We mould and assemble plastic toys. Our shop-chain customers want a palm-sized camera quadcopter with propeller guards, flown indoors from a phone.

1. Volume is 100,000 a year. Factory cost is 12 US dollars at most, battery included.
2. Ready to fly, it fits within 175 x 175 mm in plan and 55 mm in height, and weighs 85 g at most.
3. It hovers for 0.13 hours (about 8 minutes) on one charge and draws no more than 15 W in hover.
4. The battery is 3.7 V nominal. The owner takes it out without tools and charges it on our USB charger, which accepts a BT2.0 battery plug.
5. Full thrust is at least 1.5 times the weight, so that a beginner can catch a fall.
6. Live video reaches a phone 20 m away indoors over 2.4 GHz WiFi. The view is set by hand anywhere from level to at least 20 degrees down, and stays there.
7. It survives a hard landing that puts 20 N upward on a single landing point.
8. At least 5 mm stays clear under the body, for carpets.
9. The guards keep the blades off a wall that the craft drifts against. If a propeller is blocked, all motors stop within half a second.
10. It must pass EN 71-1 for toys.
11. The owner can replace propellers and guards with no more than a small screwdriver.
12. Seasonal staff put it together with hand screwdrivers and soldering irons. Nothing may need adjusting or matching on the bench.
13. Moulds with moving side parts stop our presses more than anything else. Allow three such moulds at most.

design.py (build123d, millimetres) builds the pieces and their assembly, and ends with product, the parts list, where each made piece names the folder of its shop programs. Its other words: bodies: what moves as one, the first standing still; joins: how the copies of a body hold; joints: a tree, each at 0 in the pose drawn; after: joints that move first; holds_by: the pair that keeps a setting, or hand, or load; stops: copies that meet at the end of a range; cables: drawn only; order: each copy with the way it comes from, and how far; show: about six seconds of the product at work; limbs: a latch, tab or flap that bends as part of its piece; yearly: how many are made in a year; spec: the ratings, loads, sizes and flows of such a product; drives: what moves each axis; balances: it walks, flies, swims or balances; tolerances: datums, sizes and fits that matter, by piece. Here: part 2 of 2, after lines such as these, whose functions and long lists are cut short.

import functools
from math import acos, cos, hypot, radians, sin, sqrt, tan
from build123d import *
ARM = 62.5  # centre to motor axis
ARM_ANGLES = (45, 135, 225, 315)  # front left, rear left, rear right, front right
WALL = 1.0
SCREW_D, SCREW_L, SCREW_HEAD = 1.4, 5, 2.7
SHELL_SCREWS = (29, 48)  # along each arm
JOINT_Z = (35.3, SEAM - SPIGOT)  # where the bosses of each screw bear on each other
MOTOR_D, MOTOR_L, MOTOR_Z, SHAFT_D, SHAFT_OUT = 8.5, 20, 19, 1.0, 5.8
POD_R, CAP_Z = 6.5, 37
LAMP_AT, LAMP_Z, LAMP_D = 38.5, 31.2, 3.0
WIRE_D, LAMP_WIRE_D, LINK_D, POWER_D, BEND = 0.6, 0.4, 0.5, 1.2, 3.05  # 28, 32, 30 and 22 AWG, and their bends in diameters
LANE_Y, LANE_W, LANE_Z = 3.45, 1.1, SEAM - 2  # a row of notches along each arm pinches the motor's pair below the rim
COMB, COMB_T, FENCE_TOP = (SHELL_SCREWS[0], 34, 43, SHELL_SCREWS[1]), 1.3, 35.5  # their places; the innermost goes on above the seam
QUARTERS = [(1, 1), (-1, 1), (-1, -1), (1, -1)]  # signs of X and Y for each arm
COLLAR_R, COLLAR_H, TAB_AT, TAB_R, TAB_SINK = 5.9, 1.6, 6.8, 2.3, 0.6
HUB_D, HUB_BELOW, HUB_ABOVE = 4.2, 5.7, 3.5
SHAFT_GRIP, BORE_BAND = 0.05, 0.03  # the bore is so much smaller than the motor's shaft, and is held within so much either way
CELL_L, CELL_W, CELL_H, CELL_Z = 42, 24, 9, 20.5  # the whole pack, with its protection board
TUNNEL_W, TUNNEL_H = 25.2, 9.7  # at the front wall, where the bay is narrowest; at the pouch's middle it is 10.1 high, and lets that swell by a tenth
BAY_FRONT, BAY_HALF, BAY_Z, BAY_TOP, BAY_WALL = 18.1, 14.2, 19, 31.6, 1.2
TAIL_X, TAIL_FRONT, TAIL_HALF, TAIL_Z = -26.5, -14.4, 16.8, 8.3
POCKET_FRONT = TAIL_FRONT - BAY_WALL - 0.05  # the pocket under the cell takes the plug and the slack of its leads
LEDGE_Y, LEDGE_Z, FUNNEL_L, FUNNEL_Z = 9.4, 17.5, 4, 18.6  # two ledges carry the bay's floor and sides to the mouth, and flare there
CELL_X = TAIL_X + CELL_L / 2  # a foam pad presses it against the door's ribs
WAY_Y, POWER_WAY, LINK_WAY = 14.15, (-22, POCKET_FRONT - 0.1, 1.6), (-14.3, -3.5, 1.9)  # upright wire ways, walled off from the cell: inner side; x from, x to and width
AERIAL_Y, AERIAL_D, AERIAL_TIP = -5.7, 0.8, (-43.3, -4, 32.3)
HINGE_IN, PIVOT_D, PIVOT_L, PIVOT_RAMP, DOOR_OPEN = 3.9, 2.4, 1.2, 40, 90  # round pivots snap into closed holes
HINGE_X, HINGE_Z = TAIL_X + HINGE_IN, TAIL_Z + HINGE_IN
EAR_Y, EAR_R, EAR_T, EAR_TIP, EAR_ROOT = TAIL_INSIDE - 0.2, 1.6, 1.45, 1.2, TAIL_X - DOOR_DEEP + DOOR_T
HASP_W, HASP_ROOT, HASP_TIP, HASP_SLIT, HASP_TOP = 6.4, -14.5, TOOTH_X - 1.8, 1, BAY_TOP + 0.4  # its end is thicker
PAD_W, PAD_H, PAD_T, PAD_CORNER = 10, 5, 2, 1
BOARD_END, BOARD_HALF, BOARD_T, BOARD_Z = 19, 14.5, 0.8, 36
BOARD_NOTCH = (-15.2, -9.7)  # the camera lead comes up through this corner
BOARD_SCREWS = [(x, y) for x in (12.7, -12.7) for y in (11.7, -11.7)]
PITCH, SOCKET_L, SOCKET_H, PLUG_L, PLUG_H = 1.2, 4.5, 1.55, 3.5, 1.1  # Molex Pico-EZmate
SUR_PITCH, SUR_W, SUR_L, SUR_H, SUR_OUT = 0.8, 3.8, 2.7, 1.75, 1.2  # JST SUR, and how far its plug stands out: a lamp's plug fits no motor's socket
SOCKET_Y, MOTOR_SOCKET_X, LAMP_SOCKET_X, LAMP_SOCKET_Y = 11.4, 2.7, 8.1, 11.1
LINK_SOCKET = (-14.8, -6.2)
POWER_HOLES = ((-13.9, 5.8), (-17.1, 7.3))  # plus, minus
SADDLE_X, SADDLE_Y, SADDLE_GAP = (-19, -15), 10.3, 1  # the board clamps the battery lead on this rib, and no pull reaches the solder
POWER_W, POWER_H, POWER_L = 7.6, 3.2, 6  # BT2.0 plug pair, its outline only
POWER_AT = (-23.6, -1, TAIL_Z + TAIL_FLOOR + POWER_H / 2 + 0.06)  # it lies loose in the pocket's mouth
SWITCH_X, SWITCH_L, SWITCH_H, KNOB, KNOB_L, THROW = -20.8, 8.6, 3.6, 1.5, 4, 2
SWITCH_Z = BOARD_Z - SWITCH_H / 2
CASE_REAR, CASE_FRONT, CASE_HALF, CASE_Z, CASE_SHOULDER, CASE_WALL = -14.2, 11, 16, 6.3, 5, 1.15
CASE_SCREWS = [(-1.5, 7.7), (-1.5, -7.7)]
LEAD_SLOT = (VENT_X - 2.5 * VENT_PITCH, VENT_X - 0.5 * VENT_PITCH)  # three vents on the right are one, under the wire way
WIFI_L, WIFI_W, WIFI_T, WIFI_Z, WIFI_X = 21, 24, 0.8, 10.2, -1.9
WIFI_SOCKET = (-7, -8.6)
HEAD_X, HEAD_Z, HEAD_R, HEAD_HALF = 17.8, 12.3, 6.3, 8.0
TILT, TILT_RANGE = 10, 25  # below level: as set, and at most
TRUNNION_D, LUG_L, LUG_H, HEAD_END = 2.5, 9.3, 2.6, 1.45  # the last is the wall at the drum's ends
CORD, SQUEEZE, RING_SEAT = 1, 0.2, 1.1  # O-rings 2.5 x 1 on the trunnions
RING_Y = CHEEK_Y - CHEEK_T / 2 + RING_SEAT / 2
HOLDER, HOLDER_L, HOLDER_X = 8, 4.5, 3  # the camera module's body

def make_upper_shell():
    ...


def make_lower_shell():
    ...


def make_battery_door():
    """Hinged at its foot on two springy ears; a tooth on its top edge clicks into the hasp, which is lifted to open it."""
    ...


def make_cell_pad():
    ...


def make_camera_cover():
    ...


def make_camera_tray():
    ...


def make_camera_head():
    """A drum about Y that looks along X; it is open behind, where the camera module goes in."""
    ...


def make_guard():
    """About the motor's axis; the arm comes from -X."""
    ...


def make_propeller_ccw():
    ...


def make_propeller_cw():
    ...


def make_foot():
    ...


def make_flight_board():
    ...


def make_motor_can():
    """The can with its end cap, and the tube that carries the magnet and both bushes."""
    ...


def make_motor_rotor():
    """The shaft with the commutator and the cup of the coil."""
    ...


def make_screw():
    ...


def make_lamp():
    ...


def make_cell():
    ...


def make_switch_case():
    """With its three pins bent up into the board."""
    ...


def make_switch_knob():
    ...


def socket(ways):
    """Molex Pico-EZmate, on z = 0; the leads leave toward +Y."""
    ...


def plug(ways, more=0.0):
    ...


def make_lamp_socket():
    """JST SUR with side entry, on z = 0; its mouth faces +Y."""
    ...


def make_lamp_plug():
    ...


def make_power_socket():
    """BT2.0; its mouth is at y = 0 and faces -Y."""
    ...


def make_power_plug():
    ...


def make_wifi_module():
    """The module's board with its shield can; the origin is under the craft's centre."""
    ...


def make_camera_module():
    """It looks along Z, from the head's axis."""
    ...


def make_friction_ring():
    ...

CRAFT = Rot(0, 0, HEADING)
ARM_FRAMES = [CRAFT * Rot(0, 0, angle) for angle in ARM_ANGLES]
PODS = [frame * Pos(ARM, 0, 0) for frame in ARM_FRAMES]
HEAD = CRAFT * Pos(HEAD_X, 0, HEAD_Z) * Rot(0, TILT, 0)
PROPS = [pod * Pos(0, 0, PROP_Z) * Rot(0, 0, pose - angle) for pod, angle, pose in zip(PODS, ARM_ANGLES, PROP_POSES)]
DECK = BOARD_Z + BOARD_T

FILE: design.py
ARM_SOCKETS = [Pos(sx * MOTOR_SOCKET_X, sy * SOCKET_Y, DECK) * Rot(0, 0, 90 - 90 * sy) for sx, sy in QUARTERS]
LAMP_SOCKETS = [Pos(sx * LAMP_SOCKET_X, sy * LAMP_SOCKET_Y, DECK) * Rot(0, 0, 90 - 90 * sy) for sx, sy in QUARTERS]
LINK_SOCKETS = [Pos(*LINK_SOCKET, DECK) * Rot(0, 0, 180), Pos(*WIFI_SOCKET, WIFI_Z + WIFI_T) * Rot(0, 0, 180)]
POWER_PAIR = Pos(*POWER_AT) * Rot(0, 0, 180)
FLIP = Rot(180, 0, 0)


def at(place, x=0.0, y=0.0, z=0.0):
    return (place * Pos(x, y, z)).position


def rounded(v):
    return [round(c, 4) for c in v]


def world(*point):
    """A point or a direction of the craft's frame."""
    return rounded(at(CRAFT, *point))


def lead(d, colour, *corners):
    """A wire on the frame, straight from corner to corner, with bends of a little over three diameters."""
    corners = [Vector(c) for c in corners]
    ways = [(b - a).normalized() for a, b in zip(corners, corners[1:])]
    stations = [(corners[0], ways[0])]
    for corner, before, after in zip(corners[1:], ways, ways[1:]):
        reach = BEND * d * tan(acos(min(before.dot(after), 1)) / 2)
        stations += [(corner - before * reach, before), (corner + after * reach, after)]
    stations.append((corners[-1], ways[-1]))
    return {"d": d, "finish": colour + " plastic", "through": [["frame", world(*p), world(*way)] for p, way in stations]}


def mouth(place, x, out=0.0):
    """Where a wire leaves a plug."""
    return at(place, x, SOCKET_L / 2 + out, SOCKET_H - PLUG_H / 2)


def arm_leads(k):
    """The motor's and the lamp's pair of arm k. Each is pushed down into the notches on the side of the arm that faces the craft's flank."""
    (sx, sy), arm, wires = QUARTERS[k], Rot(0, 0, ARM_ANGLES[k]), []
    side, (inner, outer) = sx * sy, SHELL_SCREWS
    for n, colour in zip((-side, side), ("white", "black") if k % 2 else ("red", "blue")):  # every motor has its plus in cavity 1 of its plug
        y, lane, z, x = side * n * 0.35, side * (LANE_Y + n * LANE_W / 4), LANE_Z + 0.8, -side * n * PITCH / 2
        down = [(ARM - 1.4, y, MOTOR_Z), (ARM - 1.4, y, MOTOR_Z - 2), (ARM - 5.4, y, MOTOR_Z - 2), (ARM - 5.4, y, z)]
        along = [(outer + 2.2 + n * 0.2, lane, z), (inner - 2, lane, z)]
        turn = mouth(ARM_SOCKETS[k], x, 2.2 + n * 0.4)
        wires.append(lead(WIRE_D, colour, *(at(arm, *p) for p in down + along), turn, mouth(ARM_SOCKETS[k], x)))
    for n, colour in ((1, "red"), (-1, "black")):  # and so has every lamp
        y, lane, z, x = -n * 1.25, side * LANE_Y - n * LANE_W / 4, FENCE_TOP - 2, n * SUR_PITCH / 2
        up = [(LAMP_AT, y, LAMP_Z + 3), (LAMP_AT, y, LAMP_Z + 6.4), (inner + 3.5, lane, z), (inner - 2, lane, z)]
        into = [at(LAMP_SOCKETS[k], x, SUR_L / 2 + SUR_OUT + out, SUR_H / 2) for out in (1.8 - side * n * 0.4, 0)]
        wires.append(lead(LAMP_WIRE_D, colour, *(at(arm, *p) for p in up), *into))
    return wires


def link_leads():
    """The two serial lines, ground and supply: from the WiFi module straight up their way, as the housing goes on, and aft to the flight board."""
    wires, (board, module), y = [], LINK_SOCKETS, -WAY_Y - 0.4
    for k, colour in enumerate(("white", "yellow", "black", "red")):
        x, z, rise = (k - 1.5) * PITCH, BOARD_Z - 1.4 - 0.6 * k, BOARD_NOTCH[0] - 0.6 - 0.7 * k
        start = mouth(module, x)
        wires.append(lead(LINK_D, colour, start, (start.X, y, start.Z), (start.X, y, z), (rise, y, z), (rise, y, DECK + 1.7), mouth(board, x, 1), mouth(board, x)))
    return wires


def power_leads():
    """The cell's pair turns in the door's dish. The board's pair comes down its way and loops across the pocket; with that slack the plugs are joined 25 mm behind the tail."""
    x, y, z = POWER_AT
    wires, turn, way = [], BEND * POWER_D + 0.1, WAY_Y + POWER_WAY[2] / 2 - 0.05
    for k, (colour, hole) in enumerate(zip(("red", "black"), POWER_HOLES)):
        pole, tab, dish, apex = x + 1.3 - 2.6 * k, CELL_Z + 3.3 - 1.5 * k, TAIL_X - turn, y + POWER_L - 1.5 + turn + 1.3 * (1 - k)
        wires.append(lead(POWER_D, colour, (TAIL_X, -7, tab), (dish, -7, tab), (dish, apex, tab), (pole, apex, z), (pole, y + POWER_L - 1.5, z)))
        down, under, loop = POCKET_FRONT - 0.85 - 1.3 * k, BOARD_Z - SADDLE_GAP / 2, y - POWER_L - 1 - turn - k
        across = [(down, way, LEDGE_Z - 3.6 - 1.5 * k), (down + 0.3 * k, loop, LEDGE_Z - 0.8 - 4.2 * k), (pole, loop, z), (pole, y - POWER_L - 1, z)]
        wires.append(lead(POWER_D, colour, (*hole, under), (down, SADDLE_Y - 0.2, under), (down, way, under), *across))  # the stripped ends are bent up into J1
    return wires


def camera_leads():
    """The aerial, which shares the camera lead's way, and the camera's flat lead with its slack for the tilt."""
    x, y, top, roof = LEAD_SLOT[1], -WAY_Y - LINK_WAY[2] / 2, WIFI_Z + WIFI_T + 2 + AERIAL_D / 2, BAY_TOP + AERIAL_D / 2 + 0.05
    aerial = lead(AERIAL_D, "white", (x, -3.5, top), (x, y, top), (x, y, roof + 1.7), (x, -9, roof + 0.5), (-15, -9, roof), (-20, AERIAL_Y, roof), (TAIL_X + 1, AERIAL_Y, roof), AERIAL_TIP)
    aft = world(-1, 0, 0)
    # The flat lead is 6 wide; only its thickness is drawn
    flat = {"d": 0.3, "finish": "grey plastic", "through": [
        ["camera", rounded(at(HEAD, HOLDER_X - HOLDER_L, 0, 1)), rounded(at(HEAD, -1) - at(HEAD))],
        ["frame", world(CASE_FRONT + 0.5, 0, HEAD_Z + 3), aft],
        ["frame", world(CASE_FRONT - 1.5, 0, HEAD_Z + 1), world(0, 0, -1)],
        ["frame", world(7.8, 0, WIFI_Z + WIFI_T + 0.6), aft]]}
    return [aerial, flat]


if __name__ == "__main__":
    can, shaft, screw, lamp, foot, guard = make_motor_can(), make_motor_rotor(), make_screw(), make_lamp(), make_foot(), make_guard()
    arm_socket, arm_plug, link_socket, link_plug, ring = socket(2), plug(2), socket(4), plug(4), make_friction_ring()
    lamp_socket, lamp_plug = make_lamp_socket(), make_lamp_plug()
    assembly = Compound(children=[
        CRAFT * make_lower_shell(),  # Lower shell-1
        CRAFT * make_upper_shell(),  # Upper shell-1
        CRAFT * make_battery_door(),  # Battery door-1
        CRAFT * Location(Plane.YZ) * Pos(0, CELL_Z + CELL_H / 2, BAY_FRONT - BAY_WALL - PAD_T) * make_cell_pad(),  # Cell pad-1
        CRAFT * Pos(CELL_X, 0, CELL_Z) * make_cell(),  # Cell-1
        CRAFT * POWER_PAIR * make_power_socket(),  # Power socket-1
        CRAFT * POWER_PAIR * make_power_plug(),  # Power plug-1
        CRAFT * make_switch_case(),  # Switch case-1
        CRAFT * Pos(0, -THROW / 2, 0) * make_switch_knob(),  # Switch knob-1
        CRAFT * Pos(0, 0, BOARD_Z) * make_flight_board(),  # Flight board-1
        *[CRAFT * place * arm_socket for place in ARM_SOCKETS],  # Arm socket
        *[CRAFT * place * arm_plug for place in ARM_SOCKETS],  # Arm plug
        *[CRAFT * place * lamp_socket for place in LAMP_SOCKETS],  # Lamp socket
        *[CRAFT * place * lamp_plug for place in LAMP_SOCKETS],  # Lamp plug
        *[CRAFT * place * link_socket for place in LINK_SOCKETS],  # Link socket
        *[CRAFT * place * link_plug for place in LINK_SOCKETS],  # Link plug
        CRAFT * make_camera_tray(),  # Camera tray-1
        CRAFT * make_camera_cover(),  # Camera cover-1
        CRAFT * Pos(0, 0, WIFI_Z) * make_wifi_module(),  # WiFi module-1
        HEAD * make_camera_head(),  # Camera head-1
        HEAD * Rot(0, 90, 0) * make_camera_module(),  # Camera module-1
        *[HEAD * Pos(0, y, 0) * Rot(90, 0, 0) * ring for y in (RING_Y, -RING_Y)],  # Friction ring
        *[pod * Pos(0, 0, MOTOR_Z) * can for pod in PODS],  # Motor can
        *[pod * Pos(0, 0, MOTOR_Z) * shaft for pod in PODS],  # Motor rotor
        PROPS[0] * make_propeller_cw(),  # Front propeller CW-1
        PROPS[1] * make_propeller_ccw(),  # Rear propeller CCW-1
        PROPS[2] * make_propeller_cw(),  # Rear propeller CW-1
        PROPS[3] * make_propeller_ccw(),  # Front propeller CCW-1
        *[pod * guard for pod in PODS],  # Guard
        *[pod * foot for pod in PODS],  # Foot
        *[arm * Pos(LAMP_AT, 0, LAMP_Z + 1) * FLIP * Rot(0, 0, 90) * lamp for arm in ARM_FRAMES],  # Lamp
        *[CRAFT * Pos(x, y, DECK) * screw for x, y in BOARD_SCREWS],  # Screw
        *[CRAFT * Pos(x, y, WIFI_Z - WALL) * FLIP * screw for x, y in CASE_SCREWS],  # Screw
        *[arm * Pos(x, 0, z - WALL) * FLIP * screw for arm in ARM_FRAMES for x, z in zip(SHELL_SCREWS, JOINT_Z)],  # Screw
        *[pod * Pos(-TAB_AT, 0, CAP_Z + COLLAR_H - TAB_SINK) * screw for pod in PODS],  # Screw
    ])


def copies(name, first, last):
    return [f"{name}-{k}" for k in range(first, last + 1)]


ROTORS = ("front left rotor", "rear left rotor", "rear right rotor", "front right rotor")
PROPELLERS = ("Front propeller CW-1", "Rear propeller CCW-1", "Rear propeller CW-1", "Front propeller CCW-1")
SPINS = (-1, 1, -1, 1)
WHITE, BLUE = "#f2f2f2 plastic", "#4f5fd6 plastic"
MOTOR = "coreless DC motor 8520, 3.7 V 2 A, 37,000 rpm free, 1 mm shaft"
ABOVE, BELOW, AFT, ACROSS = [0, 0, 1], [0, 0, -1], world(-1, 0, 0), world(0, 1, 0)
HINGE = world(HINGE_X, 0, HINGE_Z)
SWITCH = "slide switch SS12D00G4, bent pins, 0.5 A"
HASP_LIFT, EAR_SWING = 5, 7.5


def spin(turns):
    return {rotor: way * 360 * turns for rotor, way in zip(ROTORS, SPINS)}


product = {
    "name": "WiFi camera quadcopter",
    "yearly": 100000,
    "pieces": {
        "Lower shell": {"folder": "lower_shell", "material": "ABS", "finish": WHITE},
        "Upper shell": {"folder": "upper_shell", "material": "ABS", "finish": WHITE},
        "Battery door": {"folder": "battery_door", "material": "PP", "finish": WHITE},
        "Cell pad": {"folder": "cell_pad", "material": "foam", "finish": "black foam"},
        "Camera tray": {"folder": "camera_tray", "material": "ABS", "finish": WHITE},
        "Camera cover": {"folder": "camera_cover", "material": "ABS", "finish": WHITE},
        "Camera head": {"folder": "camera_head", "material": "ABS", "finish": WHITE},
        "Guard": {"folder": "guard", "material": "PP", "finish": WHITE},
        "Foot": {"folder": "foot", "material": "TPE", "finish": "#ee1c25 plastic"},
        "Front propeller CW": {"folder": "propeller_cw", "material": "PP", "finish": BLUE},
        "Rear propeller CW": {"folder": "propeller_cw", "material": "PP", "finish": WHITE},
        "Front propeller CCW": {"folder": "propeller_ccw", "material": "PP", "finish": BLUE},
        "Rear propeller CCW": {"folder": "propeller_ccw", "material": "PP", "finish": WHITE},
        "Flight board": {"folder": "flight_board", "material": "FR4", "finish": "green plastic"},
        "Motor can": {"bought": MOTOR, "material": "steel DC01", "finish": "chrome", "grams": 4.2},
        "Motor rotor": {"bought": MOTOR, "finish": "chrome", "grams": 0.8},
        "Cell": {"bought": "lithium-polymer pouch cell 902440, 3.7 V 700 mAh 25C, with protection circuit, thermistor and pull tab, pack 42 x 24 x 9", "finish": "aluminium", "grams": 17},
        "Power socket": {"bought": "BT2.0 battery socket, 2 poles, 9 A", "material": "PA6", "finish": "red plastic", "grams": 0.3},
        "Power plug": {"bought": "BT2.0 battery plug, 2 poles, 9 A", "material": "PA6", "finish": "red plastic", "grams": 0.3},
        "Switch case": {"bought": SWITCH, "finish": "zinc steel", "grams": 0.2},
        "Switch knob": {"bought": SWITCH, "material": "PA6", "finish": "white plastic", "grams": 0.02},
        "Arm socket": {"bought": "Molex Pico-EZmate 78171-0002 socket, 2.5 A", "material": "PA6", "finish": "black plastic", "grams": 0.03},
        "Arm plug": {"bought": "Molex Pico-EZmate 78172-0002 plug, 2.5 A", "material": "PA6", "finish": "white plastic", "grams": 0.02},
        "Lamp socket": {"bought": "JST SUR SM02B-SURS-TF socket, 0.5 A", "material": "PA6", "finish": "white plastic", "grams": 0.02},
        "Lamp plug": {"bought": "JST SUR 02SUR-32S plug, 0.5 A", "material": "PA6", "finish": "white plastic", "grams": 0.01},
        "Link socket": {"bought": "Molex Pico-EZmate 78171-0004 socket, 2 A", "material": "PA6", "finish": "black plastic", "grams": 0.05},
        "Link plug": {"bought": "Molex Pico-EZmate 78172-0004 plug, 2 A", "material": "PA6", "finish": "white plastic", "grams": 0.03},
        "WiFi module": {"bought": "2.4 GHz WiFi video module 21 x 24, 3.7 V 0.7 W", "material": "FR4", "finish": "green plastic", "grams": 2},
        "Camera module": {"bought": "0.3 MP CMOS camera module 8 x 8 with lens and flat lead", "finish": "#77797c plastic", "grams": 0.5},
        "Friction ring": {"bought": f"ORING {TRUNNION_D}x{CORD}"},
        "Lamp": {"bought": "LED 3 mm, 20 mA, leads cropped", "finish": "clear", "grams": 0.1},
        "Screw": {"bought": f"TAPPING {SCREW_D}x{SCREW_L}"},
    },
    "bodies": {
        "frame": ["Lower shell-1"],
        **{rotor: [f"Motor rotor-{k + 1}", PROPELLERS[k]] for k, rotor in enumerate(ROTORS)},
        "camera": ["Camera head-1", "Camera module-1", *copies("Friction ring", 1, 2)],
        "door": ["Battery door-1"],
        "knob": ["Switch knob-1"],
    },
    "joins": [
        *[[copy, "Lower shell-1", "press"] for name in ("Motor can", "Foot", "Lamp") for copy in copies(name, 1, 4)],
        *[[PROPELLERS[k], f"Motor rotor-{k + 1}", "press"] for k in range(4)],
        *[[copy, "Flight board-1", "solder"] for copy in (*copies("Arm socket", 1, 4), *copies("Lamp socket", 1, 4), "Link socket-1", "Switch case-1")],
        ["Link socket-2", "WiFi module-1", "solder"],
        # The plugs click into their sockets and can be pulled again
        *[[f"{kind} plug-{k}", f"{kind} socket-{k}", "press"] for kind in ("Arm", "Lamp") for k in range(1, 5)],
        *[[f"Link plug-{k}", f"Link socket-{k}", "press"] for k in (1, 2)],
        ["Power plug-1", "Power socket-1", "press"],
        ["Power socket-1", "Lower shell-1", "rests"],  # it also hangs on its lead, and the door shuts it in
        ["Cell-1", "Lower shell-1", "rests"],  # the pad also presses it against the door's ribs
        ["Camera module-1", "Camera head-1", "press"],
        ["Cell pad-1", "Lower shell-1", "glue"],  # self-adhesive
    ],
    "joints": [
        *[{"name": rotor, "type": "hinge", "on": "frame", "moves": rotor, "at": rounded(at(pod, z=MOTOR_Z + MOTOR_L)), "axis": ABOVE} for rotor, pod in zip(ROTORS, PODS)],
        {"name": "camera tilt", "type": "hinge", "on": "frame", "moves": "camera", "at": rounded(at(HEAD)), "axis": ACROSS, "range": [-TILT, TILT_RANGE - TILT], "holds_by": ["Friction ring-1", "Camera tray-1"]},
        {"name": "door", "type": "hinge", "on": "frame", "moves": "door", "at": HINGE, "axis": world(0, -1, 0), "range": [0, DOOR_OPEN],
         "after": {"hasp": HASP_LIFT}, "holds_by": ["Battery door-1", "Lower shell-1"]},
        {"name": "power switch", "type": "slide", "on": "frame", "moves": "knob", "at": world(SWITCH_X, 0, SWITCH_Z), "axis": ACROSS, "range": [0, THROW], "holds_by": ["Switch knob-1", "Switch case-1"]},
    ],
    "limbs": [
        {"name": "hasp", "of": "Lower shell-1", "at": world(HASP_ROOT, 0, BAY_TOP - WALL / 2), "axis": ACROSS, "range": [0, HASP_LIFT],
         "box": [[HASP_TIP - 1, -(HASP_W + HASP_SLIT) / 2, CELL_Z + TUNNEL_H], [HASP_ROOT - 0.05, (HASP_W + HASP_SLIT) / 2, HASP_TOP + 0.2]]},
        *[{"name": name, "of": "Battery door-1", "at": world(EAR_ROOT, side * (EAR_Y - EAR_T / 2), HINGE_Z), "axis": [0, 0, -side], "range": [0, EAR_SWING],  # bent once, as the door is fitted
           "box": [[EAR_ROOT + 0.05, side * EAR_Y - 2, HINGE_Z - EAR_R - 0.5], [HINGE_X + EAR_R + 1, side * EAR_Y + 2, HINGE_Z + EAR_R + 0.5]]}
          for name, side in (("left ear", 1), ("right ear", -1))],
    ],
    "stops": [
        {"joint": "camera tilt", "at": -TILT, "between": ["Camera head-1", "Camera tray-1"]},
        {"joint": "camera tilt", "at": TILT_RANGE - TILT, "between": ["Camera head-1", "Camera cover-1"]},
        *[{"joint": "door", "at": angle, "between": ["Battery door-1", "Lower shell-1"]} for angle in (0, DOOR_OPEN)],
        *[{"joint": "power switch", "at": end, "between": ["Switch knob-1", "Switch case-1"]} for end in (0, THROW)],
    ],
    # Direct drive, 0.95 mN m an ampere and 0.6 ohm. A rotor lifts 19 gf in hover at 19,100 rpm and 1.05 mN m, and 32 gf at full throttle, 25,000 rpm and 1.8 mN m.
    "drives": [{"joint": rotor, "by": [f"Motor can-{k + 1}", f"Motor rotor-{k + 1}"], "rated": 0.0012, "peak": 0.0018, "speed": 25000 * 6, "brake": False} for k, rotor in enumerate(ROTORS)],
    "balances": True,
    # VBAT: the cell, 3.7 V, 4 A in hover and 8.3 A at full throttle; 22 AWG pair through the BT2.0 plug (9 A) to J1.
    # VSW: VBAT through the slide switch SW1, 0.25 A. SW1 is the stop: without VSW the gates of Q1 to Q5 are pulled low, and motors and lamps are off. The cell is changed with it off.
    # +3V0: U3 from VSW, 40 mA, for the controller U1, the gyro and accelerometer U2 and the current amplifiers U4 and U5, which sit on the board.
    # Motors, front left, rear left, rear right, front right: switched by Q1 to Q4, 28 AWG pairs to J2 to J5 (2.5 A), plus on pin 1. U1 ramps the duty at the start and scales it to the cell's voltage, which holds each to 2 A.
    # The left pair returns through the shunt R14, the right pair through R15; U4 and U5 give U1 0.2 V an ampere of each. A blocked rotor takes up to 6.6 A, where a pair in flight takes 4 A at most; U1 stops all four
    # when a pair takes more than its duties account for over 0.1 s. In that time the winding warms by 7 K and its leads by 3 K.
    # Lamps, in the same order, blue in front and red behind: 10 to 15 mA each from VBAT, switched by Q5, 32 AWG pairs to J6 to J9 (0.5 A), plus on pin 1.
    # WiFi module: VSW, 0.2 A, and the serial link, four wires to J10; it feeds the camera through the flat lead, and carries the aerial.
    # There are no brakes, encoders or fans. U1 starts the motors only after the phone has sent low throttle, and stops them when the link is lost or the cell is low.
    "cables": [*(wire for k in range(4) for wire in arm_leads(k)), *link_leads(), *power_leads(), *camera_leads()],
    "order": [
        {"put": ["Lower shell-1"]},
        *[{"put": [f"Motor can-{k}", f"Motor rotor-{k}"], "from": ABOVE, "travel": 20} for k in range(1, 5)],
        {"put": ["Cell pad-1"], "path": [world(-12, 0, 0), [0, 0, 20]]},
        {"put": copies("Lamp", 1, 4), "from": ABOVE, "travel": 12},
        {"group": "head", "steps": [
            {"put": ["Camera head-1"]},
            {"put": ["Camera module-1"], "from": rounded(at(HEAD, -1) - at(HEAD)), "travel": 20},
            *[{"put": [f"Friction ring-{k}"], "from": world(0, side, 0), "travel": 5} for k, side in ((1, 1), (2, -1))]]},
        {"group": "camera pod", "steps": [
            {"put": ["Camera tray-1"]},
            {"put": ["WiFi module-1"], "from": ABOVE, "travel": 10},
            {"put": ["Link socket-2"], "from": ABOVE, "travel": 8},  # the module is bought with it on
            {"put": ["Link plug-2"], "from": ABOVE, "travel": 8},
            {"put": ["@head"], "from": ABOVE, "travel": 15},
            {"put": ["Camera cover-1"], "from": ABOVE, "travel": 12}]},
        {"put": ["@camera pod"], "from": BELOW, "travel": 25},  # its lead and aerial go ahead of it, straight up their way, which is still open above
        {"put": copies("Screw", 5, 6), "from": BELOW, "travel": 15},
        {"put": ["Power socket-1"], "from": AFT, "travel": 15},  # the bare ends of its lead go up their way, and are soldered into the board before that is screwed down
        {"group": "board", "steps": [
            {"put": ["Flight board-1"]},
            {"put": [*copies("Arm socket", 1, 4), *copies("Lamp socket", 1, 4), "Link socket-1"], "from": ABOVE, "travel": 5},  # reflowed with the other parts
            {"put": ["Switch case-1", "Switch knob-1"], "from": BELOW, "travel": 6}]},
        {"put": ["@board"], "from": ABOVE, "travel": 15},
        {"put": copies("Screw", 1, 4), "from": ABOVE, "travel": 10},
        *[{"put": copies("Lamp plug", first, first + 1), "from": world(0, side, 0), "travel": 5} for first, side in ((1, 1), (3, -1))],
        {"put": [*copies("Arm plug", 1, 4), "Link plug-1"], "from": ABOVE, "travel": 10},
        {"put": ["Upper shell-1"], "from": ABOVE, "travel": 20},
        {"put": copies("Screw", 7, 14), "from": BELOW, "travel": 40},
        {"put": copies("Guard", 1, 4), "from": ABOVE, "travel": 12},
        {"put": copies("Screw", 15, 18), "from": ABOVE, "travel": 15},
        {"put": copies("Foot", 1, 4), "from": BELOW, "travel": 10},
        {"put": list(PROPELLERS), "from": ABOVE, "travel": 10},
        {"put": ["Cell-1"], "from": AFT, "travel": 50},
        {"put": ["Power plug-1"], "path": [world(0, 4, 0), world(-15, 0, 0)]},  # the pair is plugged outside the tail and tucked in
        {"put": ["Battery door-1"], "from": AFT, "travel": 15},
    ],
    "show": [
        {"move": {"power switch": THROW}, "seconds": 0.3},
        {"light": True, "seconds": 0.4},
        {"move": {"camera tilt": TILT_RANGE - TILT}, "seconds": 0.7},
        {"move": spin(2), "seconds": 1.3, "steady": True},
        {"move": {**spin(10), "camera tilt": -TILT}, "seconds": 3.5, "steady": True},
    ],
    "tolerances": {name.removesuffix("-1"): {"features": [{"at": [0, 0, -HUB_BELOW / 2], "d": SHAFT_D - SHAFT_GRIP, "size": [-BORE_BAND, BORE_BAND]}]} for name in PROPELLERS},
    "spec": {"size": [None, None, 50], "grams": 71, "volts": 3.7, "watts": 15, "run_hours": 0.13,
             "loads": [{"on": "Foot-1", "newtons": 20, "way": ABOVE}]},  # a hard landing on one foot
}
